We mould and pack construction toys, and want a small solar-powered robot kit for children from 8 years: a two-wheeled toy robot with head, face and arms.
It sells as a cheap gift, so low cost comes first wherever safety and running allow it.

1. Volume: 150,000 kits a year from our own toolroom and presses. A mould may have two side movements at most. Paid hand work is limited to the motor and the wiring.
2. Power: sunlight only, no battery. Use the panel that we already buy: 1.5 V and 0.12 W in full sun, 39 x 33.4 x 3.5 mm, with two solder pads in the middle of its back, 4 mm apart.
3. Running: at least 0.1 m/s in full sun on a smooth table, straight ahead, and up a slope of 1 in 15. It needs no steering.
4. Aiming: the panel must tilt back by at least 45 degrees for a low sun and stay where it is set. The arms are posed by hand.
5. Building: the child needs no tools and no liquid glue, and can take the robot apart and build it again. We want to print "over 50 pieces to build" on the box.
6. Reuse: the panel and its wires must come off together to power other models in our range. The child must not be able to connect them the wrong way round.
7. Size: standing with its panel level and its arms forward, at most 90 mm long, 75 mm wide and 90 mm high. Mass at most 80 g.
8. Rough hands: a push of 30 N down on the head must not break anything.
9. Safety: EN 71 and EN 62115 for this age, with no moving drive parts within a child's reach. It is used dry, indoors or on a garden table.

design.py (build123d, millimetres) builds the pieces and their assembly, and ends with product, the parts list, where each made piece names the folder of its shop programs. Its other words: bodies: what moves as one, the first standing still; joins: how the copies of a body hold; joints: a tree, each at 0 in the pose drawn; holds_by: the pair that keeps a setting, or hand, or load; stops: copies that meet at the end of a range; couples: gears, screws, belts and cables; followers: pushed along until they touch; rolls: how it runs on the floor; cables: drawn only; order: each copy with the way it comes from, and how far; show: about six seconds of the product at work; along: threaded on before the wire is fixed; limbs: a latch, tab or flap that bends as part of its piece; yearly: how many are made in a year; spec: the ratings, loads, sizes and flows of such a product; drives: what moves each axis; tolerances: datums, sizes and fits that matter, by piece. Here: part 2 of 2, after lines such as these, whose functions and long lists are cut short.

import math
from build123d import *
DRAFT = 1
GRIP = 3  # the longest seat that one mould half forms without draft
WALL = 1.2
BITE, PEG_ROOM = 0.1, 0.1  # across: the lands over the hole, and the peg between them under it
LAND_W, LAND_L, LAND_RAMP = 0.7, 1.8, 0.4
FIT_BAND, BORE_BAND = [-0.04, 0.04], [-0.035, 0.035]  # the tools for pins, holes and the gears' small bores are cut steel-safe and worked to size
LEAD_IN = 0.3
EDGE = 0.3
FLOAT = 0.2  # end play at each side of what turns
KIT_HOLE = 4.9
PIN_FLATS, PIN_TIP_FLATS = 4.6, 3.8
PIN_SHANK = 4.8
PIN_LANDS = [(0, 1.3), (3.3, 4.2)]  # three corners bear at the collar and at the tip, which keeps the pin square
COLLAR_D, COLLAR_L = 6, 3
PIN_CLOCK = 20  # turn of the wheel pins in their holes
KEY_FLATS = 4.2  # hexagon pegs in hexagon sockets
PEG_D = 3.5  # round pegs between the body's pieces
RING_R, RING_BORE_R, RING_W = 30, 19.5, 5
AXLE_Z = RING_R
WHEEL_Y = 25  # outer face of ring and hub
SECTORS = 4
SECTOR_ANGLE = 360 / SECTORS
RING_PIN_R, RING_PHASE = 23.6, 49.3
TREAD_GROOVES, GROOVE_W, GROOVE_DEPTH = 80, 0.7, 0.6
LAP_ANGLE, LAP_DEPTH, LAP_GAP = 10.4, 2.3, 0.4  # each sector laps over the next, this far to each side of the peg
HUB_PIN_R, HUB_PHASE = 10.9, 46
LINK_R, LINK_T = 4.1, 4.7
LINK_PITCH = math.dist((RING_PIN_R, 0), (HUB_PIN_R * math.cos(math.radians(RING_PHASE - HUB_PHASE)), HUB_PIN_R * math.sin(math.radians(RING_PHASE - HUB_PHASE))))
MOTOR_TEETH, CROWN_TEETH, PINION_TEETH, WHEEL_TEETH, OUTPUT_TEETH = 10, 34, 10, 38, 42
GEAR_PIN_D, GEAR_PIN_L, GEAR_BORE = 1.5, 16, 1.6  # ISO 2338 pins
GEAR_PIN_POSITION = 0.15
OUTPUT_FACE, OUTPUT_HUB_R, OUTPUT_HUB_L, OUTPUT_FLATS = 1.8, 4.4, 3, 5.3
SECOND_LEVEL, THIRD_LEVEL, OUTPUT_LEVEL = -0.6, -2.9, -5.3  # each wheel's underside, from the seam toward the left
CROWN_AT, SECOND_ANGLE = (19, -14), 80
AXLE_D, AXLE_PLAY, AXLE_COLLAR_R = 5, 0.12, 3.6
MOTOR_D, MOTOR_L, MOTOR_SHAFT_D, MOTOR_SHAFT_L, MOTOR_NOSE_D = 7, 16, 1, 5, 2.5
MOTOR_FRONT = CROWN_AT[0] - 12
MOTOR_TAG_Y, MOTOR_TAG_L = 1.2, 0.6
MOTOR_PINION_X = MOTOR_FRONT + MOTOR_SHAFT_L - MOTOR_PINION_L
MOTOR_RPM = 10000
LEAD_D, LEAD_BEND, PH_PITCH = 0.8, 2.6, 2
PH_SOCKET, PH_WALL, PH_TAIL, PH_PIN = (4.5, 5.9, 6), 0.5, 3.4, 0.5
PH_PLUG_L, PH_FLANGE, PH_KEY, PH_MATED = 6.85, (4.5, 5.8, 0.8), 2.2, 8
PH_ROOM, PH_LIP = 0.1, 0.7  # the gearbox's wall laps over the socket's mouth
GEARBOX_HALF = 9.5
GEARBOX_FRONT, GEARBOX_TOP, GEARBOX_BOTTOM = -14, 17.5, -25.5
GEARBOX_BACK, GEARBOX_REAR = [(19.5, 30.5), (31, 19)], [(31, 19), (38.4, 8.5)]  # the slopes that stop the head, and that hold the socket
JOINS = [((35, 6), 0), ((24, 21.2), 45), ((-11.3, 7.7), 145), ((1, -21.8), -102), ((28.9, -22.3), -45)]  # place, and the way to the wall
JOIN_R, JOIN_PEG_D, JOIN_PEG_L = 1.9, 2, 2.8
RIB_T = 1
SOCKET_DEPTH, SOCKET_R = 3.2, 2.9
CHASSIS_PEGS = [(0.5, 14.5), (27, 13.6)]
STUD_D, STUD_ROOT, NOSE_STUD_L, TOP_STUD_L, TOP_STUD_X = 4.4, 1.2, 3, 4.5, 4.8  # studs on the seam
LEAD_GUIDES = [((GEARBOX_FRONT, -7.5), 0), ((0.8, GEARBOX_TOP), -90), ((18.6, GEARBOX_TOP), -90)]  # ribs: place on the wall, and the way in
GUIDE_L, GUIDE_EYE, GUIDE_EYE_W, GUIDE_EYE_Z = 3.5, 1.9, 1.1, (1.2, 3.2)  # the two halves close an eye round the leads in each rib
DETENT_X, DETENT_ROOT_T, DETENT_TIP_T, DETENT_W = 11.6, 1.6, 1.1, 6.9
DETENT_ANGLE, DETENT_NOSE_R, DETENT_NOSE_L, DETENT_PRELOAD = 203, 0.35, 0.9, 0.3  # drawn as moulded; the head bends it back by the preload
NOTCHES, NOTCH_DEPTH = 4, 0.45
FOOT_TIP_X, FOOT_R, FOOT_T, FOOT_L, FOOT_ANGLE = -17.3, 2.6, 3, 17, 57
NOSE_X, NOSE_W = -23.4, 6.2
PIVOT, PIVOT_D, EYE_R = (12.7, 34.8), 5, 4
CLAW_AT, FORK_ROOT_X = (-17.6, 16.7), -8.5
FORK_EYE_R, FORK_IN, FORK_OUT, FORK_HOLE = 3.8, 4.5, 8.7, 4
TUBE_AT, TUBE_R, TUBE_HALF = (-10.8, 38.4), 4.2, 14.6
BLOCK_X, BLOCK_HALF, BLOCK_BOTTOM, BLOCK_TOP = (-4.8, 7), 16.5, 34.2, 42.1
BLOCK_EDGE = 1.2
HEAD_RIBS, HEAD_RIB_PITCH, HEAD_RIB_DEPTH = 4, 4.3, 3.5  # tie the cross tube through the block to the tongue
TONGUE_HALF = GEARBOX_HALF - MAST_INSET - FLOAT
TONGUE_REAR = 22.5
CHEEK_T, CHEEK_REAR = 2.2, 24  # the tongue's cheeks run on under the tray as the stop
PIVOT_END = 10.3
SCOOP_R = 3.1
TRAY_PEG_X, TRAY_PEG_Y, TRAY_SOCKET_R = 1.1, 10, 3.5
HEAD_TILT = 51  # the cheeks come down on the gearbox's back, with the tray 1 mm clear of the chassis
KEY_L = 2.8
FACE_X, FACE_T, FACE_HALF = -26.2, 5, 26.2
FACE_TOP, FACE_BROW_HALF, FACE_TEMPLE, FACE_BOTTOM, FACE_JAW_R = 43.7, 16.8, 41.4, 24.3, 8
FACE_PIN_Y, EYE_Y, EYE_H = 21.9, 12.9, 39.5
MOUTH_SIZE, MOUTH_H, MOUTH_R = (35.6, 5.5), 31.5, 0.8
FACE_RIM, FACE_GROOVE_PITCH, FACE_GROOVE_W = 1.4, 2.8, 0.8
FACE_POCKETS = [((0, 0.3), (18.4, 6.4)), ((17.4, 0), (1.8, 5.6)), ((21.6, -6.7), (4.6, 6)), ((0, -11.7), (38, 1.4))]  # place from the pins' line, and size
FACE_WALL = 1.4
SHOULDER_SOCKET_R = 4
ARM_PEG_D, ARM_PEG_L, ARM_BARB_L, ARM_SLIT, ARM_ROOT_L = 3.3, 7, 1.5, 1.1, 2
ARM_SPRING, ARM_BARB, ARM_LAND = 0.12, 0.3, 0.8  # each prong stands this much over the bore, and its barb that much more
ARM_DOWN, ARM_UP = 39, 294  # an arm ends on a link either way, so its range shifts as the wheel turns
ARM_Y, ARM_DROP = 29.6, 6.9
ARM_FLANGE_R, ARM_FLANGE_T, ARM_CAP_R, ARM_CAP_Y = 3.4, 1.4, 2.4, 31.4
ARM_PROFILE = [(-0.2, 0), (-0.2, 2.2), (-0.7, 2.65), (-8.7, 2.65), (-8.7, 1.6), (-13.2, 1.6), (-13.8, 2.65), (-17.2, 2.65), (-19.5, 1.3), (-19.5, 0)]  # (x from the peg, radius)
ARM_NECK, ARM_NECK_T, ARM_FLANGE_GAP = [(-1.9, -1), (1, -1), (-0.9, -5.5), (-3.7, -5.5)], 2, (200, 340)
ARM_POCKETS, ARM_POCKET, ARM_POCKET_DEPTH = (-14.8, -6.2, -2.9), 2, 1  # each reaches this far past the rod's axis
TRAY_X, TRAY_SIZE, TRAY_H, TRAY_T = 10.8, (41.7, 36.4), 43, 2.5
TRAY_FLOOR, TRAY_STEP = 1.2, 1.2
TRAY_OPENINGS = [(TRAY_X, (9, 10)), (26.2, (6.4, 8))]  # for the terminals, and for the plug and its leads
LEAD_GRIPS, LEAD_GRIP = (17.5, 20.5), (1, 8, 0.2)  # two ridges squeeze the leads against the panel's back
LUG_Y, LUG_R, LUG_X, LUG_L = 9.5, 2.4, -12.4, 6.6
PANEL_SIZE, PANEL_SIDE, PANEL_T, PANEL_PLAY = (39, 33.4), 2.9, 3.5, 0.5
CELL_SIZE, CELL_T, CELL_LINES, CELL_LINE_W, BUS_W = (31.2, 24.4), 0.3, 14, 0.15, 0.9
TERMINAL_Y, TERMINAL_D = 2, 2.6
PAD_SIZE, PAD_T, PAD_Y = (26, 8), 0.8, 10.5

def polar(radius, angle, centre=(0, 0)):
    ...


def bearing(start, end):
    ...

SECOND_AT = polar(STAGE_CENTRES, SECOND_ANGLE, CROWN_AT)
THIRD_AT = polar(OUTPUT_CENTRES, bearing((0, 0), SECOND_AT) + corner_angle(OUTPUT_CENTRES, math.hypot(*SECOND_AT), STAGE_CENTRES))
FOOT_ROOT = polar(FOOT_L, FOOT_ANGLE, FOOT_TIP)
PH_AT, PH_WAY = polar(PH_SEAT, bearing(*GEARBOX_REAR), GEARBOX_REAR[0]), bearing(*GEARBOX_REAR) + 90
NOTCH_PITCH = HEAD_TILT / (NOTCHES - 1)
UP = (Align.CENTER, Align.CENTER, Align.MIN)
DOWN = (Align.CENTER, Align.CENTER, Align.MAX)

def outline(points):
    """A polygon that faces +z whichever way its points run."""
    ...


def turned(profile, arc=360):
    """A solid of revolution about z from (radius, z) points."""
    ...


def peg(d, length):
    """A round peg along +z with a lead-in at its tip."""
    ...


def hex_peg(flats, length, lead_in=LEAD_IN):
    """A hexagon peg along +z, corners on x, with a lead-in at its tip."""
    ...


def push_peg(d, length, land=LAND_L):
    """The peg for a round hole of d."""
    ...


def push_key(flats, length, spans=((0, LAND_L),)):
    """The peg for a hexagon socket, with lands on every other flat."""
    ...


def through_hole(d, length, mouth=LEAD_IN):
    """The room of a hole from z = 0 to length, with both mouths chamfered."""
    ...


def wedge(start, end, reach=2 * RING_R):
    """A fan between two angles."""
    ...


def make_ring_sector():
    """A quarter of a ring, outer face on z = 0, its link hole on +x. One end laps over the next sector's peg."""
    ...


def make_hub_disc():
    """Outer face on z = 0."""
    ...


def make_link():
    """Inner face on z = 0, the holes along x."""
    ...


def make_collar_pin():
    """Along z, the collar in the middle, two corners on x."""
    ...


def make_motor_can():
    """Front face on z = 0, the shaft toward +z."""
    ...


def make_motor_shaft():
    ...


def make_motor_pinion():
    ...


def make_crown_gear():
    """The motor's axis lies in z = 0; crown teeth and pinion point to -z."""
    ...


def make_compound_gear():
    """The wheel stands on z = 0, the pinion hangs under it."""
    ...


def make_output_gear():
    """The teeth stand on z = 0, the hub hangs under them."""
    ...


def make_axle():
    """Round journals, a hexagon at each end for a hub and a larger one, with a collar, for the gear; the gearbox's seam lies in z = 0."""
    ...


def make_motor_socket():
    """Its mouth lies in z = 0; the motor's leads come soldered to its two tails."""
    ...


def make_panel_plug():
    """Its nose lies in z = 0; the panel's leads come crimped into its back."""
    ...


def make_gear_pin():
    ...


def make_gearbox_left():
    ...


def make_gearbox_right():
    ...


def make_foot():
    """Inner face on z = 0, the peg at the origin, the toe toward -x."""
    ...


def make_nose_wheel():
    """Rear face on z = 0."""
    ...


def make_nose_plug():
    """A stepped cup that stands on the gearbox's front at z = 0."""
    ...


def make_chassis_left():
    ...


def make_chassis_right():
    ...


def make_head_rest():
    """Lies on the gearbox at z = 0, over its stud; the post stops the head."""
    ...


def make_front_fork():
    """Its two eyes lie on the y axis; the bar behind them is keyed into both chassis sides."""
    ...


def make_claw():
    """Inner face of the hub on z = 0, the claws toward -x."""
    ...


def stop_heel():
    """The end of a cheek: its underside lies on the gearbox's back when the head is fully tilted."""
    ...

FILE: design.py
def detent_notches():
    """About the pivot: one vee for each setting of the head."""
    rim = [polar(EYE_R - NOTCH_DEPTH if k % 2 else EYE_R + 0.02, DETENT_ANGLE + (k - 1) * NOTCH_PITCH / 2) for k in range(2 * NOTCHES + 1)]
    return outline([*rim, polar(1.5 * EYE_R, DETENT_ANGLE + HEAD_TILT), polar(1.5 * EYE_R, DETENT_ANGLE)])


def make_head_block():
    """The cross tube lies on the y axis; the block and its tongue are cored from above, under the tray."""
    front, rear = (x - TUBE_AT[0] for x in BLOCK_X)
    top, bottom = BLOCK_TOP - TUBE_AT[1], BLOCK_BOTTOM - TUBE_AT[1]
    pivot = (PIVOT[0] - TUBE_AT[0], PIVOT[1] - TUBE_AT[1])
    pivot_l, between = PIVOT_END - TONGUE_HALF - LEAD_IN, TONGUE_HALF - CHEEK_T
    tail = (TONGUE_REAR - TUBE_AT[0], top - WALL)
    tangent = bearing(pivot, tail) - math.degrees(math.acos(EYE_R / math.dist(pivot, tail)))
    sockets = [(TRAY_PEG_X - TUBE_AT[0], y) for y in (-TRAY_PEG_Y, TRAY_PEG_Y)]
    with BuildPart() as head:
        with BuildSketch() as plan:
            with Locations(((front + rear) / 2, 0)):
                Rectangle(rear - front, 2 * BLOCK_HALF)
        extrude(plan.sketch, amount=top, taper=DRAFT)
        extrude(amount=bottom, taper=DRAFT)
        fillet(head.faces().sort_by(Axis.Z)[0].edges().sort_by(Axis.X)[-1], BLOCK_EDGE)
        add(turned([(0, -TUBE_HALF), (PEG_D / 2, -TUBE_HALF), (TUBE_R, 0.1 - TUBE_HALF), (TUBE_R, TUBE_HALF - 0.1), (PEG_D / 2, TUBE_HALF), (0, TUBE_HALF)]), rotation=(90, 0, 0))
        with BuildSketch() as web:
            with Locations((front / 2 + 1, 0)):
                Rectangle(front - 1, 2 * TUBE_HALF - 2)
        extrude(web.sketch, amount=WALL, taper=DRAFT)
        extrude(amount=-WALL / 2, taper=DRAFT)
        with BuildSketch():
            with Locations((front + WALL / 2, 0)), GridLocations(0, HEAD_RIB_PITCH, 1, HEAD_RIBS):
                Rectangle(front + WALL / 2 - TUBE_R / 2, WALL + 0.2, align=(Align.MAX, Align.CENTER))
        extrude(amount=-HEAD_RIB_DEPTH, taper=DRAFT)
        with BuildSketch(Plane.XZ):
            add(outline([(rear - BLOCK_EDGE - 0.1, bottom), (pivot[0], bottom), polar(EYE_R - 0.02, tangent, pivot), tail, (tail[0], top), (rear - BLOCK_EDGE - 0.1, top)]))
            with Locations(pivot):
                Circle(EYE_R)
        extrude(amount=TONGUE_HALF, both=True)
        for y in (-TONGUE_HALF, between):
            extrude(Plane.XZ.offset(y) * Pos(-TUBE_AT[0], -TUBE_AT[1]) * stop_heel(), amount=CHEEK_T, dir=(0, -1, 0))
        for way in (1, -1):
            with Locations(Location((0, -way * (TUBE_HALF - FLOAT), 0), (way * 90, 0, 90))):
                add(push_key(KEY_FLATS, KEY_L + FLOAT))
            with Locations(Location((pivot[0], -way * TONGUE_HALF, pivot[1]), (way * 90, 0, 0))):
                add(peg(PIVOT_D - FLOAT, pivot_l))
                add(hex_peg(PIN_TIP_FLATS, PIVOT_END - TONGUE_HALF + LEAD_IN), rotation=(0, 0, 90))
            # scoops for the tray's lugs
            with Locations((-TUBE_R - 1, way * LUG_Y, top)):
                Cylinder(SCOOP_R, front + TUBE_R + 0.8, rotation=(0, 90, 0), align=UP, mode=Mode.SUBTRACT)
        # coring
        with BuildSketch(Plane.XY.offset(top)):
            with Locations(((front + rear) / 2, 0)):
                RectangleRounded(rear - front - 2 * WALL, 2 * (BLOCK_HALF - WALL), 0.5)
                with GridLocations(0, HEAD_RIB_PITCH, 1, HEAD_RIBS):
                    Rectangle(rear - front, WALL - 0.2, mode=Mode.SUBTRACT)
        extrude(amount=bottom - top + WALL, taper=DRAFT, mode=Mode.SUBTRACT)
        with BuildSketch(Plane.XY.offset(top)):
            with Locations((pivot[0] - 0.6, 0)):
                RectangleRounded(2 * EYE_R + 0.4, 2 * between, 0.5)
        extrude(amount=-4 * EYE_R, taper=DRAFT, mode=Mode.SUBTRACT)
        with BuildSketch(Plane.XY.offset(top)):
            with Locations((pivot[0] + EYE_R + 2.4, 0)):
                RectangleRounded(3, 2 * between, 0.5)
        extrude(amount=-2, taper=DRAFT, mode=Mode.SUBTRACT)
        # notches of the detent, in the right cheek
        extrude(Plane.XZ.offset(-TONGUE_HALF) * Pos(*pivot) * detent_notches(), amount=CHEEK_T + 2 * FLOAT, dir=(0, -1, 0), mode=Mode.SUBTRACT)
        for width, half, roof in ((TUBE_R, TUBE_HALF - WALL, -0.8), (TUBE_R - 0.6, LUG_Y - SCOOP_R - WALL, TUBE_R - 2)):
            with BuildSketch(Plane.XY.offset(-TUBE_R - 0.1)):
                Rectangle(width, 2 * half)
            extrude(amount=TUBE_R + roof, taper=DRAFT, mode=Mode.SUBTRACT)
        with Locations(*((*at, bottom + WALL) for at in sockets)):
            Cone(TRAY_SOCKET_R + 0.1, TRAY_SOCKET_R, top - bottom - WALL, align=UP)
        with Locations(*((*at, top) for at in sockets)):
            add(turned([(0, 0), (PEG_D / 2 + LEAD_IN, 0), (PEG_D / 2, -LEAD_IN), (PEG_D / 2, -SOCKET_DEPTH), (PEG_D / 2 - 0.2, bottom + WALL - top), (0, bottom + WALL - top)]), mode=Mode.SUBTRACT)
    return head.part


def make_shoulder():
    """A tee: the tube along z from the head at z = 0, the face pin's socket toward -x."""
    r, length, reach = KIT_HOLE / 2, FACE_HALF - TUBE_HALF, TUBE_AT[0] - FACE_X - FACE_T - COLLAR_L
    with BuildPart() as tee:
        Cylinder(TUBE_R, length, align=UP)
        with Locations(Location((0, 0, FACE_PIN_Y - TUBE_HALF), (0, -90, 0))):
            Cone(SHOULDER_SOCKET_R + 0.1, SHOULDER_SOCKET_R - 0.05, reach, align=UP)
        with Locations(Location((-reach, 0, FACE_PIN_Y - TUBE_HALF), (0, 90, 0))):
            add(turned([(0, 0), (r + 0.2, 0), (r + 0.05, 0.2), (r, PIN_SHANK - GRIP), (r, PIN_SHANK - LEAD_IN), (r - LEAD_IN, PIN_SHANK + 0.05), (0, PIN_SHANK + 0.05)]), mode=Mode.SUBTRACT)
        with BuildSketch():
            RegularPolygon(KEY_FLATS / 2, 6, major_radius=False, rotation=90)
        extrude(amount=length - ARM_PEG_L + FLOAT / 2, mode=Mode.SUBTRACT)
        with Locations((0, 0, length)):
            CounterSinkHole(ARM_PEG_D / 2, ARM_PEG_D / 2 + LEAD_IN, length, 90)
    return tee.part


def arm(side):
    """The flange lies on the shoulder's end at z = 0; the rod points to -x."""
    middle, r, tip = ARM_Y - FACE_HALF, (ARM_PEG_D - PEG_ROOM) / 2, -ARM_PEG_L - ARM_BARB_L
    sprung = PEG_ROOM / 2 + ARM_SPRING
    with BuildPart() as limb:
        with Locations(Location((0, -ARM_DROP, middle), (0, 90, 0))):
            add(turned([at[::-1] for at in ARM_PROFILE]), rotation=(0, 0, 90))
        with BuildSketch(Plane.XY.offset(middle)):
            add(outline(ARM_NECK))
        extrude(amount=ARM_NECK_T / 2, both=True, taper=DRAFT)
        add(turned([(0, 0), (ARM_CAP_R + 0.1, 0), (ARM_CAP_R, ARM_CAP_Y - FACE_HALF - 0.15), (ARM_CAP_R - 0.15, ARM_CAP_Y - FACE_HALF), (0, ARM_CAP_Y - FACE_HALF)]))
        with BuildSketch():
            Circle(ARM_FLANGE_R)
            add(wedge(*ARM_FLANGE_GAP, 2 * ARM_FLANGE_R), mode=Mode.SUBTRACT)
        extrude(amount=ARM_FLANGE_T)
        # Slit peg: each prong presses on the bore with a land, and its barb snaps in behind it and lets go at 45 degrees.
        add(peg(2 * r, -tip), rotation=(180, 0, 0))
        for way in (1, -1):
            for z, shift in ((ARM_LAND + LEAD_IN - ARM_PEG_L, 0), (ARM_LAND - ARM_PEG_L, sprung), (-ARM_PEG_L, sprung), (-ARM_PEG_L - ARM_BARB, sprung + ARM_BARB),
                             (-ARM_PEG_L - 2 * ARM_BARB, sprung + ARM_BARB), (tip + LEAD_IN, 0)):
                with BuildSketch(Plane.XY.offset(z)):
                    with Locations((way * shift, 0)):
                        Circle(r - 0.02)
            loft(ruled=True)
        with BuildSketch(Plane.XY.offset(tip)):
            Rectangle(ARM_SLIT, 2 * ARM_PEG_D)
        extrude(amount=-tip - ARM_ROOT_L, taper=DRAFT / 2, mode=Mode.SUBTRACT)
        # coring on the inner side of the fist and the sleeve
        with BuildSketch(Plane.XY.offset(middle + ARM_POCKET_DEPTH)):
            with Locations(*((x, -ARM_DROP) for x in ARM_POCKETS)):
                Rectangle(ARM_POCKET, ARM_POCKET)
        extrude(amount=-middle - ARM_POCKET_DEPTH, taper=-DRAFT, mode=Mode.SUBTRACT)
        if side < 0:
            mirror(about=Plane.XY, mode=Mode.REPLACE)
    return limb.part


def make_arm_left():
    return arm(1)


def make_arm_right():
    return arm(-1)


def face_outline():
    with BuildSketch(mode=Mode.PRIVATE) as face:
        half = [(FACE_HALF, FACE_BOTTOM), (FACE_HALF, FACE_TEMPLE), (FACE_BROW_HALF, FACE_TOP)]
        add(outline([(y, h - TUBE_AT[1]) for y, h in half + [(-y, h) for y, h in half[::-1]]]))
        fillet(face.vertices().group_by(Axis.Y)[0], FACE_JAW_R)
        fillet(face.vertices().group_by(Axis.Y)[-2], 1)
    return face.sketch


def make_face_plate():
    """Front on z = 0, the back toward -z; x runs across, through the two pin holes."""
    top, temple, bottom = (h - TUBE_AT[1] for h in (FACE_TOP, FACE_TEMPLE, FACE_BOTTOM))
    brow = bearing((FACE_BROW_HALF, top), (FACE_HALF, temple))
    jaw = (FACE_HALF - FACE_JAW_R, bottom + FACE_JAW_R)
    across = range(1, round(FACE_BROW_HALF / FACE_GROOVE_PITCH) + 1)
    grooves = [*(((k * FACE_GROOVE_PITCH, h), 90) for k in across for h in (top, bottom)),
               *((polar(k * (FACE_GROOVE_PITCH - 0.2), brow, (FACE_BROW_HALF, top)), brow + 90) for k in (1, 2, 3)),
               *(((FACE_HALF, temple - 2.1 - k * (FACE_GROOVE_PITCH - 0.1)), 0) for k in range(3)),
               *((polar(FACE_JAW_R, -a, jaw), -a) for a in range(8, 90, 19))]
    with BuildPart() as plate:
        extrude(face_outline(), amount=-FACE_T, taper=DRAFT / 2)
        fillet(plate.edges().group_by(Axis.Z)[-1], EDGE)
        with BuildSketch(Plane.XY.offset(-FACE_RIM)):
            with Locations(*(Location(at, angle) for at, angle in [((0, top), 90), ((0, bottom), 90), *grooves, *(((-y, h), 180 - angle) for (y, h), angle in grooves)])):
                Rectangle(2 * GROOVE_DEPTH, FACE_GROOVE_W)
        extrude(amount=-FACE_T, taper=-DRAFT, mode=Mode.SUBTRACT)
        with BuildSketch():
            with Locations((0, MOUTH_H - TUBE_AT[1])):
                RectangleRounded(*MOUTH_SIZE, MOUTH_R)
        extrude(amount=-FACE_T, taper=-DRAFT / 2, mode=Mode.SUBTRACT)
        with Locations(*((way * y, h - TUBE_AT[1], -FACE_T) for way in (1, -1) for y, h in ((FACE_PIN_Y, TUBE_AT[1]), (EYE_Y, EYE_H)))):
            add(through_hole(KIT_HOLE, FACE_T, 0.2), mode=Mode.SUBTRACT)
        # coring from the back
        with BuildSketch(Plane.XY.offset(-FACE_T)):
            for (y, h), size in FACE_POCKETS:
                with Locations(*{(y, h), (-y, h)}):
                    RectangleRounded(*size, 0.5)
        extrude(amount=FACE_T - FACE_WALL, taper=DRAFT, mode=Mode.SUBTRACT)
    return plate.part

def make_panel_tray():
    """The rim's underside on z = 0, centred."""
    step, front = BLOCK_TOP - TRAY_H, LUG_X - TRAY_X
    with BuildPart() as tray:
        with BuildSketch():
            RectangleRounded(*TRAY_SIZE, 0.4)
        extrude(amount=TRAY_T, taper=DRAFT)
        fillet(tray.edges().group_by(Axis.Z)[-1], 0.2)
        # the frame underneath, which stands on the head's block and on the end of its tongue
        with BuildSketch():
            with Locations((BLOCK_X[0] - TRAY_X, 0)):
                Rectangle(TRAY_SIZE[0] / 2 - TRAY_STEP - BLOCK_X[0] + TRAY_X, TRAY_SIZE[1] - 2 * TRAY_STEP, align=(Align.MIN, Align.CENTER))
            with Locations((BLOCK_X[0] - TRAY_X + WALL, 0)):
                Rectangle(TRAY_SIZE[0], TRAY_SIZE[1] - 2 * TRAY_STEP - 2 * WALL, align=(Align.MIN, Align.CENTER), mode=Mode.SUBTRACT)
            with Locations((TONGUE_REAR - TRAY_X, 0)):
                Rectangle(RIB_T, TRAY_SIZE[1] - 2 * TRAY_STEP, align=(Align.MAX, Align.CENTER))
        extrude(amount=step)
        for way in (1, -1):
            with Locations(Location((front + LUG_L, way * LUG_Y, step), (0, -90, 0))):
                add(peg(2 * LUG_R, LUG_L))
            with Locations((front + LUG_L, way * LUG_Y, step)):
                Box(front + LUG_L + TRAY_SIZE[0] / 2 - 0.1, 2 * LUG_R - 0.02, -step, align=(Align.MAX, Align.CENTER, Align.MIN))
            with Locations((front + LUG_L / 2 + 0.2, way * LUG_Y, 0)):
                Box(LUG_L - 3, 2, 2 * LUG_R, align=DOWN, mode=Mode.SUBTRACT)  # coring
            with Locations((TRAY_PEG_X - TRAY_X, way * TRAY_PEG_Y, 0)):
                Cylinder(SOCKET_R - 0.4, -step, align=DOWN)
            with Locations((TRAY_PEG_X - TRAY_X, way * TRAY_PEG_Y, step)):
                add(push_peg(PEG_D, GRIP, LAND_L + 2 * LEAD_IN), rotation=(180, 0, 0))
        with BuildSketch(Plane.XY.offset(TRAY_T)):
            Rectangle(PANEL_SIZE[0] + PANEL_PLAY, PANEL_SIZE[1] + PANEL_PLAY)
        extrude(amount=TRAY_FLOOR - TRAY_T, taper=DRAFT, mode=Mode.SUBTRACT)
        with BuildSketch():
            for x, size in TRAY_OPENINGS:
                with Locations((x - TRAY_X, 0)):
                    RectangleRounded(*size, 1)
        extrude(amount=TRAY_T, taper=-DRAFT, mode=Mode.SUBTRACT)
        with Locations(*((x - TRAY_X, 0, TRAY_FLOOR) for x in LEAD_GRIPS)):
            Box(*LEAD_GRIP, align=UP)
    return tray.part


def collector_grid():
    with BuildSketch(mode=Mode.PRIVATE) as grid:
        with GridLocations(0, CELL_SIZE[1] / CELL_LINES, 1, CELL_LINES):
            Rectangle(CELL_SIZE[0], CELL_LINE_W)
        with Locations(((CELL_SIZE[0] + BUS_W) / 2, 0)):
            Rectangle(BUS_W, CELL_SIZE[1] + 1)
    return Plane.XY.offset(PANEL_T) * grid.sketch


def make_solar_panel():
    """Back on z = 0; the resin is domed toward the edges."""
    with BuildPart() as panel:
        for z, grow, corner in ((0, 5.5, 9.5), (PANEL_SIDE, 0.05, 5), (PANEL_T, -2.8, 2)):
            with BuildSketch(Plane.XY.offset(z)):
                RectangleRounded(PANEL_SIZE[0] + 2 * grow, PANEL_SIZE[1] + 2 * grow, corner)
        loft(ruled=True)
        Box(*PANEL_SIZE, PANEL_T, align=UP, mode=Mode.INTERSECT)
        with Locations((0, 0, PANEL_T)):
            Box(*CELL_SIZE, CELL_T, align=DOWN, mode=Mode.SUBTRACT)
        extrude(collector_grid(), amount=-CELL_T / 2, mode=Mode.SUBTRACT)
    return panel.part


def make_solar_cells():
    with BuildPart() as cells:
        with Locations((0, 0, PANEL_T)):
            Box(*CELL_SIZE, CELL_T, align=DOWN)
        extrude(collector_grid(), amount=-CELL_T / 2, mode=Mode.SUBTRACT)
    return cells.part


def make_solar_collector():
    with BuildPart() as collector:
        extrude(collector_grid(), amount=-CELL_T / 2)
    return collector.part


def make_solar_terminal():
    with BuildPart() as terminal:
        Cone(TERMINAL_D / 4, TERMINAL_D / 2, PAD_T, align=DOWN)
    return terminal.part


def make_adhesive_pad():
    with BuildPart() as pad:
        Box(*PAD_SIZE, PAD_T, align=UP)
    return pad.part


# Places

def side_place(at=(0, 0), out=0, turn=0):
    """A piece whose z points to the robot's left (-y), out from the middle plane and turned about that z."""
    return Location((at[0], -out, AXLE_Z + at[1]), (90, 0, turn))


def both_sides(at=(0, 0), out=0, turn=0):
    """The left place, and the right one for the same piece turned over about its own x."""
    return [side_place(at, out, turn), side_place(at, -out, turn) * Rot(180, 0, 0)]


def front_place(x, height=0, y=0):
    """A piece whose z points forward and whose y points up."""
    return Location(Plane((x, y, AXLE_Z + height), x_dir=(0, -1, 0), z_dir=(-1, 0, 0)))


def level_place(x, height, y=0):
    return Location((x, y, AXLE_Z + height))


def meshed(at, turn, teeth, other_at, other_teeth):
    """The turn of a gear that meshes with one of a known turn."""
    line = bearing(at, other_at)
    return line + 180 - (180 - (line - turn) * teeth) / other_teeth


def point(at, y=0):
    return [at[0], y, AXLE_Z + at[1]]


AXLE_TURN = HUB_PHASE - SECTOR_ANGLE / 2
THIRD_TURN = meshed((0, 0), AXLE_TURN, OUTPUT_TEETH, THIRD_AT, PINION_TEETH)
SECOND_TURN = meshed(THIRD_AT, THIRD_TURN, WHEEL_TEETH, SECOND_AT, PINION_TEETH)
CROWN_TURN = meshed(SECOND_AT, SECOND_TURN, WHEEL_TEETH, CROWN_AT, PINION_TEETH)
MOTOR_TURN = 90 + (CROWN_TURN - 180) * CROWN_TEETH / MOTOR_TEETH + 180 / MOTOR_TEETH
MOTOR_PLACE = Location(Plane(point((MOTOR_FRONT, CROWN_AT[1])), x_dir=(0, 0, 1), z_dir=(1, 0, 0)))
PH_PLACE = side_place(polar(-PH_LIP, PH_WAY, PH_AT), 0, PH_WAY) * Rot(0, 90, 90)
PANEL_H = TRAY_H + TRAY_FLOOR + PAD_T
RING_PINS = [polar(RING_PIN_R, RING_PHASE + k * SECTOR_ANGLE) for k in range(SECTORS)]
HUB_PINS = [polar(HUB_PIN_R, HUB_PHASE + k * SECTOR_ANGLE) for k in range(SECTORS)]
LINKS = [(((a[0] + b[0]) / 2, (a[1] + b[1]) / 2), bearing(a, b)) for a, b in zip(HUB_PINS, RING_PINS)]
SIDES = (0, 1)

if __name__ == "__main__":
    sector, hub, link, pin = make_ring_sector(), make_hub_disc(), make_link(), make_collar_pin()
    compound, gear_pin, foot, claw, shoulder = make_compound_gear(), make_gear_pin(), make_foot(), make_claw(), make_shoulder()
    terminal, pad = make_solar_terminal(), make_adhesive_pad()
    assembly = Compound(children=[
        side_place() * make_gearbox_right(),  # Gearbox right-1
        side_place() * make_gearbox_left(),  # Gearbox left-1
        MOTOR_PLACE * make_motor_can(),  # Motor can-1
        MOTOR_PLACE * make_motor_shaft(),  # Motor shaft-1
        MOTOR_PLACE * Location((0, 0, MOTOR_PINION_X - MOTOR_FRONT), (0, 0, MOTOR_TURN)) * make_motor_pinion(),  # Motor pinion-1
        PH_PLACE * make_motor_socket(),  # Motor socket-1
        PH_PLACE * Pos(0, 0, PH_MATED - PH_PLUG_L - PH_SOCKET[2]) * make_panel_plug(),  # Panel plug-1
        side_place(CROWN_AT, 0, CROWN_TURN) * make_crown_gear(),  # Crown gear-1
        side_place(SECOND_AT, SECOND_LEVEL, SECOND_TURN) * compound,  # Compound gear-1
        side_place(THIRD_AT, THIRD_LEVEL, THIRD_TURN) * compound,  # Compound gear-2
        *[side_place(at, -GEAR_PIN_L / 2) * gear_pin for at in (CROWN_AT, SECOND_AT, THIRD_AT)],  # Gear pin
        side_place(turn=AXLE_TURN) * make_axle(),  # Axle-1
        side_place(out=OUTPUT_LEVEL, turn=AXLE_TURN) * make_output_gear(),  # Output gear-1
        *[place * hub for place in both_sides(out=WHEEL_Y, turn=AXLE_TURN)],  # Hub disc
        *[both_sides(out=WHEEL_Y, turn=RING_PHASE + k * SECTOR_ANGLE)[s] * sector for s in SIDES for k in range(SECTORS)],  # Ring sector
        *[both_sides(at, WHEEL_Y + COLLAR_L, turn)[s] * link for s in SIDES for at, turn in LINKS],  # Link
        *[both_sides(at, WHEEL_Y + COLLAR_L / 2, PIN_CLOCK)[s] * pin for s in SIDES for at in RING_PINS + HUB_PINS],  # Collar pin
        *[front_place(FACE_X + FACE_T + COLLAR_L / 2, TUBE_AT[1], y) * Rot(0, 0, 90) * pin for y in (-FACE_PIN_Y, FACE_PIN_Y)],  # Collar pin
        *[place * foot for place in both_sides(FOOT_ROOT, GEARBOX_HALF, FOOT_ANGLE)],  # Foot
        front_place(GEARBOX_FRONT) * make_nose_plug(),  # Nose plug-1
        front_place(NOSE_X + NOSE_W) * make_nose_wheel(),  # Nose wheel-1
        side_place(out=GEARBOX_HALF) * make_chassis_left(),  # Chassis left-1
        side_place(out=-GEARBOX_HALF) * make_chassis_right(),  # Chassis right-1
        level_place(0, GEARBOX_TOP) * make_head_rest(),  # Head rest-1
        level_place(*CLAW_AT) * make_front_fork(),  # Front fork-1
        *[place * claw for place in both_sides(CLAW_AT, FORK_OUT)],  # Claw
        level_place(*TUBE_AT) * make_head_block(),  # Head block-1
        *[place * shoulder for place in both_sides(TUBE_AT, TUBE_HALF)],  # Shoulder
        front_place(FACE_X, TUBE_AT[1]) * make_face_plate(),  # Face plate-1
        side_place(TUBE_AT, FACE_HALF) * make_arm_left(),  # Arm left-1
        side_place(TUBE_AT, -FACE_HALF) * make_arm_right(),  # Arm right-1
        level_place(TRAY_X, TRAY_H) * make_panel_tray(),  # Panel tray-1
        *[level_place(TRAY_X, TRAY_H + TRAY_FLOOR, y) * pad for y in (-PAD_Y, PAD_Y)],  # Adhesive pad
        level_place(TRAY_X, PANEL_H) * make_solar_panel(),  # Solar panel-1
        level_place(TRAY_X, PANEL_H) * make_solar_cells(),  # Solar cells-1
        level_place(TRAY_X, PANEL_H) * make_solar_collector(),  # Solar collector-1
        *[level_place(TRAY_X, PANEL_H, y) * terminal for y in (-TERMINAL_Y, TERMINAL_Y)],  # Solar terminal
    ])

ORANGE, WHITE, SILVER, GREY, BLACK = "#f07830 plastic", "#e8eae4 plastic", "#c4c6c0 plastic", "#6c6c70 plastic", "#1c1c1e plastic"
MOTOR = "coreless solar motor 7 x 16, shaft 1, 1.5 V, 0.08 A, 10000 rpm"
PANEL = "small solar panel 1.5 V 0.12 W, 39 x 33 x 3.5, epoxy"
RATIO = CROWN_TEETH / MOTOR_TEETH * (WHEEL_TEETH / PINION_TEETH) ** 2 * OUTPUT_TEETH / PINION_TEETH
LEFT, RIGHT, ABOVE, AHEAD = [0, -1, 0], [0, 1, 0], [0, 0, 1], [-1, 0, 0]


def moulded(name, finish, material="ABS"):
    return {name: {"folder": name.lower().replace(" ", "_"), "material": material, "finish": finish}}


def copies(name, first, last):
    return [f"{name}-{k}" for k in range(first, last + 1)]


def held(name, *points):
    """The round faces of a piece that keep the close band."""
    return {name: {"features": [{"at": list(at), "size": FIT_BAND} for at in points]}}


def crest(d, at, z):
    """A point on a land of the peg for a hole of d."""
    return (*polar((d + BITE) / 2, 90, at), z)


def gearbox_held(name, side):
    """The gear pins are placed from the seam and the axle's bore."""
    bore = [0, 0, side * (GEARBOX_HALF + 1)]
    closing = [(*at, 1) if side > 0 else crest(JOIN_PEG_D, at, 1) for at, _ in JOINS]
    sizes = held(name, bore, *closing, *((*at, side * (GEARBOX_HALF - 1)) for at in CHASSIS_PEGS))[name]["features"]
    pins = [{"at": [*at, side * (GEAR_PIN_L / 2 - 1)], "position": GEAR_PIN_POSITION} for at in (CROWN_AT, SECOND_AT, THIRD_AT)]
    return {name: {"datums": [[GEARBOX_FRONT + WALL / 2, -12, 0], bore], "features": sizes + pins}}


def wheel_joins(s):
    """Each link is pinned to a ring sector and to the hub."""
    joins = [[f"Hub disc-{s + 1}", "Axle-1", "press"]]
    for k in range(1, SECTORS + 1):
        link, outer, inner = f"Link-{s * SECTORS + k}", f"Collar pin-{2 * s * SECTORS + k}", f"Collar pin-{(2 * s + 1) * SECTORS + k}"
        joins += [[outer, f"Ring sector-{s * SECTORS + k}", "press"], [inner, f"Hub disc-{s + 1}", "press"], [outer, link, "press"], [inner, link, "press"]]
    return joins


def wheel_steps(s):
    """Three sectors are lapped and the fourth is twisted in. The links go on one by one, so that no more than two pins are pressed at once."""
    out, inward = (LEFT, RIGHT) if s == 0 else (RIGHT, LEFT)
    sectors = copies("Ring sector", s * SECTORS + 1, (s + 1) * SECTORS)
    first, second, third, last = sectors if s == 0 else sectors[::-1]
    radial = polar(1, RING_PHASE + sectors.index(last) * SECTOR_ANGLE)
    pins = copies("Collar pin", 2 * s * SECTORS + 1, 2 * (s + 1) * SECTORS)
    links = copies("Link", s * SECTORS + 1, (s + 1) * SECTORS)
    return [{"put": [first]}, {"put": [second], "from": inward, "travel": 8}, {"put": [third], "from": inward, "travel": 8},
            {"put": [last], "turn": {"at": point((0, 0), out[1] * (WHEEL_Y - LAP_DEPTH)), "axis": [radial[0], 0, radial[1]], "angle": 14}, "from": [radial[0], 0, radial[1]], "travel": 25},
            {"put": pins[:SECTORS], "from": out, "travel": 8},
            {"put": links[:1], "from": out, "travel": 8},
            {"group": f"hub {s + 1}", "steps": [{"put": [f"Hub disc-{s + 1}"]}, {"put": pins[SECTORS:], "from": out, "travel": 8}]},
            {"put": [f"@hub {s + 1}"], "from": inward, "travel": 16},
            *({"put": [link], "from": out, "travel": 8} for link in links[1:])]


def heading(angle):
    return [math.cos(math.radians(angle)), 0, math.sin(math.radians(angle))]


def panel_lead(way, finish):
    """From a terminal over the tray's ridges, through its rear opening and down the gearbox's back to the plug. Its slack bows out there as the head tilts."""
    y, level, slope = -way * PH_PITCH / 2, PANEL_H - LEAD_D / 2, bearing(*GEARBOX_BACK)
    plug = polar(PH_MATED - PH_SOCKET[2] - PH_LIP, PH_WAY, PH_AT)
    return {"d": LEAD_D, "finish": finish, "through": [
        ["head", point((TRAY_X + TERMINAL_D / 3, level), -way * TERMINAL_Y), heading(0)],
        ["head", point((TONGUE_REAR, level), y + TERMINAL_Y), heading(0)],
        ["head", point((TONGUE_REAR + LEAD_BEND, level - LEAD_BEND), y + TERMINAL_Y), heading(-90)],
        ["frame", point(polar(LEAD_BEND, slope + 90, GEARBOX_BACK[1]), y), heading(slope)],
        ["frame", point(polar(LEAD_BEND, PH_WAY, polar(LEAD_BEND, PH_WAY + 90, plug)), y), heading(PH_WAY - 90)],
        ["frame", point(plug, y), heading(PH_WAY + 180)]]}


def motor_lead(way, finish):
    """From a tail of the socket through the three guides to a motor tag."""
    y = -sum(GUIDE_EYE_Z) / 2 - way * LEAD_D / 2
    tail = polar(-PH_LIP - PH_SOCKET[2] - PH_TAIL, PH_WAY, PH_AT)
    return {"d": LEAD_D, "finish": finish, "through": [
        ["frame", point(tail, -way * PH_PITCH / 2), heading(PH_WAY + 110)],
        *(["frame", point(polar(GUIDE_EYE, inward, at), y), heading(inward - 90)] for at, inward in LEAD_GUIDES[:0:-1]),
        ["frame", point(polar(2 * OUTPUT_HUB_R, 140), y), heading(230)],
        ["frame", point(polar(GUIDE_EYE, LEAD_GUIDES[0][1], LEAD_GUIDES[0][0]), y), heading(-90)],
        ["frame", point((MOTOR_FRONT - MOTOR_L - MOTOR_TAG_L, CROWN_AT[1]), -way * MOTOR_TAG_Y), heading(0)]]}


product = {
    "name": "Solar robot kit, two-wheeled toy robot",
    "yearly": 150000,
    "pieces": {
        **moulded("Ring sector", ORANGE), **moulded("Hub disc", "#d8dad6 plastic"), **moulded("Link", BLACK), **moulded("Collar pin", "#747478 plastic"),
        **moulded("Gearbox left", ORANGE), **moulded("Gearbox right", ORANGE), **moulded("Axle", ORANGE, "acetal (POM)"), **moulded("Output gear", WHITE, "acetal (POM)"),
        **moulded("Motor pinion", WHITE, "acetal (POM)"), **moulded("Crown gear", WHITE, "acetal (POM)"), **moulded("Compound gear", WHITE, "acetal (POM)"),
        **moulded("Foot", ORANGE), **moulded("Nose plug", ORANGE), **moulded("Nose wheel", SILVER),
        **moulded("Chassis left", WHITE), **moulded("Chassis right", WHITE), **moulded("Head rest", WHITE), **moulded("Front fork", BLACK), **moulded("Claw", GREY),
        **moulded("Head block", GREY), **moulded("Shoulder", GREY), **moulded("Face plate", BLACK), **moulded("Arm left", WHITE), **moulded("Arm right", WHITE),
        **moulded("Panel tray", ORANGE),
        "Gear pin": {"bought": "ISO2338 1.5x16"},
        "Motor can": {"bought": MOTOR, "material": "steel, nickel plated", "finish": "nickel", "grams": 2.5},
        "Motor shaft": {"bought": MOTOR, "material": "stainless steel", "finish": "steel", "grams": 0.15},
        "Motor socket": {"bought": "JST B2B-PH-K keyed 2-pin socket, 2 mm pitch, 2 A", "material": "PA66 and tinned brass", "finish": "white plastic", "grams": 0.13},
        "Panel plug": {"bought": "JST PHR-2 keyed 2-pin plug with crimp contacts, 2 mm pitch, 2 A", "material": "PA66 and tinned bronze", "finish": "white plastic", "grams": 0.11},
        "Solar panel": {"bought": PANEL, "material": "fibreglass and epoxy", "finish": "#101012 plastic", "grams": 5.3},
        "Solar cells": {"bought": PANEL, "material": "silicon", "finish": "#181a40 plastic", "grams": 0.5},
        "Solar collector": {"bought": PANEL, "material": "tinned copper", "finish": "tinned", "grams": 0.1},
        "Solar terminal": {"bought": PANEL, "material": "tinned copper", "finish": "tinned"},
        "Adhesive pad": {"bought": "double-sided foam tape 26 x 8 x 0.8", "material": "foam", "finish": "white", "grams": 0.04},
    },
    "bodies": {
        "frame": ["Gearbox right-1"],
        "wheels": ["Axle-1", "Output gear-1", *copies("Hub disc", 1, 2), *copies("Ring sector", 1, 8), *copies("Link", 1, 8), *copies("Collar pin", 1, 16)],
        "third gear": ["Compound gear-2"], "second gear": ["Compound gear-1"], "crown": ["Crown gear-1"], "rotor": ["Motor shaft-1", "Motor pinion-1"],
        "head": ["Head block-1", *copies("Shoulder", 1, 2), *copies("Collar pin", 17, 18), "Face plate-1", "Panel tray-1", *copies("Adhesive pad", 1, 2),
                 "Solar panel-1", "Solar cells-1", "Solar collector-1", *copies("Solar terminal", 1, 2)],
        "left arm": ["Arm left-1"], "right arm": ["Arm right-1"],
    },
    "joins": [
        ["Gearbox left-1", "Gearbox right-1", "press"], ["Motor pinion-1", "Motor shaft-1", "press"],
        ["Motor can-1", "Gearbox left-1", "press"], ["Panel plug-1", "Motor socket-1", "press"],
        ["Output gear-1", "Axle-1", "press"], *wheel_joins(0), *wheel_joins(1),
        ["Foot-1", "Gearbox left-1", "press"], ["Foot-2", "Gearbox right-1", "press"],
        ["Nose plug-1", "Gearbox right-1", "press"], ["Nose wheel-1", "Nose plug-1", "press"],
        ["Head rest-1", "Gearbox right-1", "press"],
        ["Chassis left-1", "Gearbox left-1", "press"], ["Chassis right-1", "Gearbox right-1", "press"],
        ["Front fork-1", "Chassis left-1", "press"], ["Front fork-1", "Chassis right-1", "press"],
        ["Claw-1", "Front fork-1", "press"], ["Claw-2", "Front fork-1", "press"],
        ["Shoulder-1", "Head block-1", "press"], ["Shoulder-2", "Head block-1", "press"],
        ["Collar pin-17", "Shoulder-1", "press"], ["Collar pin-18", "Shoulder-2", "press"], ["Collar pin-17", "Face plate-1", "press"], ["Collar pin-18", "Face plate-1", "press"],
        ["Panel tray-1", "Head block-1", "press"], ["Arm left-1", "Shoulder-1", "snap"], ["Arm right-1", "Shoulder-2", "snap"],
        ["Solar cells-1", "Solar panel-1", "glue"], ["Solar collector-1", "Solar cells-1", "solder"],  # the panel's maker casts both into its resin
        *([pad, other, "glue"] for pad in copies("Adhesive pad", 1, 2) for other in ("Panel tray-1", "Solar panel-1")),
    ],
    "joints": [
        {"name": "axle", "type": "hinge", "on": "frame", "moves": "wheels", "at": point((0, 0)), "axis": LEFT},
        {"name": "third gear", "type": "hinge", "on": "frame", "moves": "third gear", "at": point(THIRD_AT), "axis": LEFT},
        {"name": "second gear", "type": "hinge", "on": "frame", "moves": "second gear", "at": point(SECOND_AT), "axis": LEFT},
        {"name": "crown", "type": "hinge", "on": "frame", "moves": "crown", "at": point(CROWN_AT), "axis": LEFT},
        {"name": "rotor", "type": "hinge", "on": "frame", "moves": "rotor", "at": point((MOTOR_FRONT, CROWN_AT[1])), "axis": [1, 0, 0]},
        {"name": "head tilt", "type": "hinge", "on": "frame", "moves": "head", "at": point(PIVOT), "axis": RIGHT, "range": [0, HEAD_TILT], "holds_by": ["detent", "Head block-1"]},
        {"name": "left arm", "type": "hinge", "on": "head", "moves": "left arm", "at": point(TUBE_AT, -FACE_HALF), "axis": RIGHT, "range": [-ARM_DOWN, ARM_UP], "holds_by": ["Arm left-1", "Shoulder-1"]},
        {"name": "right arm", "type": "hinge", "on": "head", "moves": "right arm", "at": point(TUBE_AT, FACE_HALF), "axis": RIGHT, "range": [-ARM_DOWN, ARM_UP], "holds_by": ["Arm right-1", "Shoulder-2"]},
    ],
    "stops": [
        {"joint": "head tilt", "at": 0, "between": ["Head block-1", "Head rest-1"]},
        {"joint": "head tilt", "at": HEAD_TILT, "between": ["Head block-1", "Gearbox left-1"]},
    ],
    "limbs": [{"name": "detent", "of": "Gearbox right-1", "box": [[TOP_STUD_X + STUD_D / 2 + FLOAT, GEARBOX_TOP + 0.5, -DETENT_W - 0.1], [DETENT_X + DETENT_ROOT_T, PIVOT[1], 0.1]],
               "at": point((DETENT_X, GEARBOX_TOP), DETENT_W / 2), "axis": LEFT, "range": [0, 4]}],
    "followers": [{"joint": "detent", "between": ["detent", "Head block-1"], "toward": -1}],
    "couples": [
        {"follows": "third gear", "drive": "axle", "ratio": -OUTPUT_TEETH / PINION_TEETH, "between": ["Compound gear-2", "Output gear-1"]},
        {"follows": "second gear", "drive": "third gear", "ratio": -WHEEL_TEETH / PINION_TEETH, "between": ["Compound gear-1", "Compound gear-2"]},
        {"follows": "crown", "drive": "second gear", "ratio": -WHEEL_TEETH / PINION_TEETH, "between": ["Crown gear-1", "Compound gear-1"]},
        {"follows": "rotor", "drive": "crown", "ratio": CROWN_TEETH / MOTOR_TEETH, "between": ["Motor pinion-1", "Crown gear-1"]},
    ],
    # The motor gives 0.05 mN m running and 0.09 stalled on the panel's current; the four meshes pass about half of it.
    "drives": [{"joint": "axle", "by": ["Motor can-1", "Motor shaft-1"], "rated": 0.005, "peak": 0.009, "speed": round(MOTOR_RPM * 6 / RATIO)}],
    "rolls": {"along": AHEAD, "wheels": [["axle", *copies("Ring sector", 1, 4)], ["axle", *copies("Ring sector", 5, 8)]], "driven_by": "axle"},
    # One rail: the solar panel, 1.5 V and 80 mA in full sun, feeds the motor by a red and a black lead and a keyed plug (2 A). Shade or the plug stops it.
    "cables": [panel_lead(1, "red plastic"), panel_lead(-1, "black plastic"), motor_lead(1, "red plastic"), motor_lead(-1, "black plastic")],
    # The motor comes wired to the socket, and both are laid in together, with their leads in the guides.
    # The panel comes wired to the plug, which drops through the tray's rear opening as the panel is stuck down, and hangs free until it is plugged in.
    "order": [
        {"put": ["Gearbox left-1"]},
        {"put": copies("Gear pin", 1, 3), "from": RIGHT, "travel": 18},
        {"put": ["Crown gear-1"], "from": RIGHT, "travel": 16},
        {"group": "motor", "steps": [{"put": ["Motor can-1", "Motor shaft-1"]}, {"put": ["Motor pinion-1"], "from": [1, 0, 0], "travel": 6}]},
        {"put": ["@motor", "Motor socket-1"], "from": RIGHT, "travel": 16},
        {"put": ["Compound gear-1"], "from": RIGHT, "travel": 16},
        {"put": ["Compound gear-2"], "from": RIGHT, "travel": 16},
        {"group": "axle", "steps": [{"put": ["Axle-1"]}, {"put": ["Output gear-1"], "from": LEFT, "travel": 30}]},
        {"put": ["@axle"], "from": RIGHT, "travel": 32},
        {"put": ["Gearbox right-1"], "from": RIGHT, "travel": 26},
        {"put": ["Head rest-1"], "path": [[0, 0, 5], [-3, 0, 0], [0, 0, 15]]},
        {"put": ["Nose plug-1"], "from": AHEAD, "travel": 8},
        {"put": ["Nose wheel-1"], "from": AHEAD, "travel": 8},
        {"put": ["Foot-1"], "from": LEFT, "travel": 16},
        {"put": ["Foot-2"], "from": RIGHT, "travel": 16},
        {"put": ["Chassis right-1"], "from": RIGHT, "travel": 17},
        {"group": "claws", "steps": [{"put": ["Front fork-1"]}, {"put": ["Claw-1"], "from": LEFT, "travel": 8}, {"put": ["Claw-2"], "from": RIGHT, "travel": 8}]},
        {"put": ["@claws"], "path": [[0, -3.2, 0], [0, 0, 1.5], [-25, 0, 0]]},
        {"put": ["Head block-1"], "path": [[0, -4, 0], [0, 0, 15]]},
        {"put": ["Chassis left-1"], "from": LEFT, "travel": 17},
        {"put": ["Shoulder-1"], "from": LEFT, "travel": 8},
        {"put": ["Shoulder-2"], "from": RIGHT, "travel": 8},
        {"put": copies("Collar pin", 17, 18), "from": AHEAD, "travel": 16},
        {"put": ["Face plate-1"], "from": AHEAD, "travel": 10},
        {"group": "panel", "steps": [{"put": ["Panel tray-1"]}, {"put": copies("Adhesive pad", 1, 2), "from": ABOVE, "travel": 5},
                                     {"put": ["Solar panel-1", "Solar cells-1", "Solar collector-1", *copies("Solar terminal", 1, 2)], "from": ABOVE, "travel": 6}]},
        {"put": ["@panel"], "from": ABOVE, "travel": 10},
        {"put": ["Panel plug-1"], "from": heading(PH_WAY), "travel": 8},
        {"group": "left wheel", "steps": wheel_steps(0)},
        {"put": ["@left wheel"], "from": LEFT, "travel": 15},
        {"group": "right wheel", "steps": wheel_steps(1)},
        {"put": ["@right wheel"], "from": RIGHT, "travel": 15},
        {"put": ["Arm left-1"], "from": LEFT, "travel": 14},
        {"put": ["Arm right-1"], "from": RIGHT, "travel": 14},
    ],
    # Only the wheels are driven; head and arms are set by hand.
    "show": [
        {"move": {"axle": 360}, "seconds": 1.5, "steady": True},
        {"move": {"head tilt": 2 * NOTCH_PITCH, "left arm": 70, "right arm": 70}, "seconds": 1.2},
        {"move": {"axle": 720}, "seconds": 1.5, "steady": True},
        {"move": {"head tilt": 0, "left arm": 0, "right arm": 0}, "seconds": 1.2},
    ],
    "tolerances": {
        **gearbox_held("Gearbox left", 1), **gearbox_held("Gearbox right", -1),
        **held("Chassis left", *(crest(PEG_D, at, -1) for at in CHASSIS_PEGS)), **held("Chassis right", *(crest(PEG_D, at, 1) for at in CHASSIS_PEGS)),
        **held("Axle", (AXLE_D / 2, 0, GEARBOX_HALF + 1), (AXLE_D / 2, 0, -GEARBOX_HALF - 1)),
        **{name: {"features": [{"at": [0, 0, 0], "size": BORE_BAND}]} for name in ("Crown gear", "Compound gear")},
        **held("Collar pin", *(((KIT_HOLE + BITE) / 2, 0, way * (COLLAR_L + PIN_LANDS[0][1]) / 2) for way in (1, -1))),
        **held("Link", *((way * LINK_PITCH / 2, 0, LINK_T / 2) for way in (1, -1))),
        **held("Ring sector", (RING_PIN_R, 0, -RING_W / 2)),
        **held("Hub disc", *((*polar(HUB_PIN_R, (k + 0.5) * SECTOR_ANGLE), -RING_W / 2) for k in range(SECTORS))),
    },
    "spec": {"grams": 60, "volts": 1.5, "watts": 0.12, "use": "toy",
             "loads": [{"on": "Face plate-1", "newtons": 30, "way": [0, 0, -1], "at": point((FACE_X + FACE_T / 2, FACE_TOP))}]},  # a child's hand on the head
}
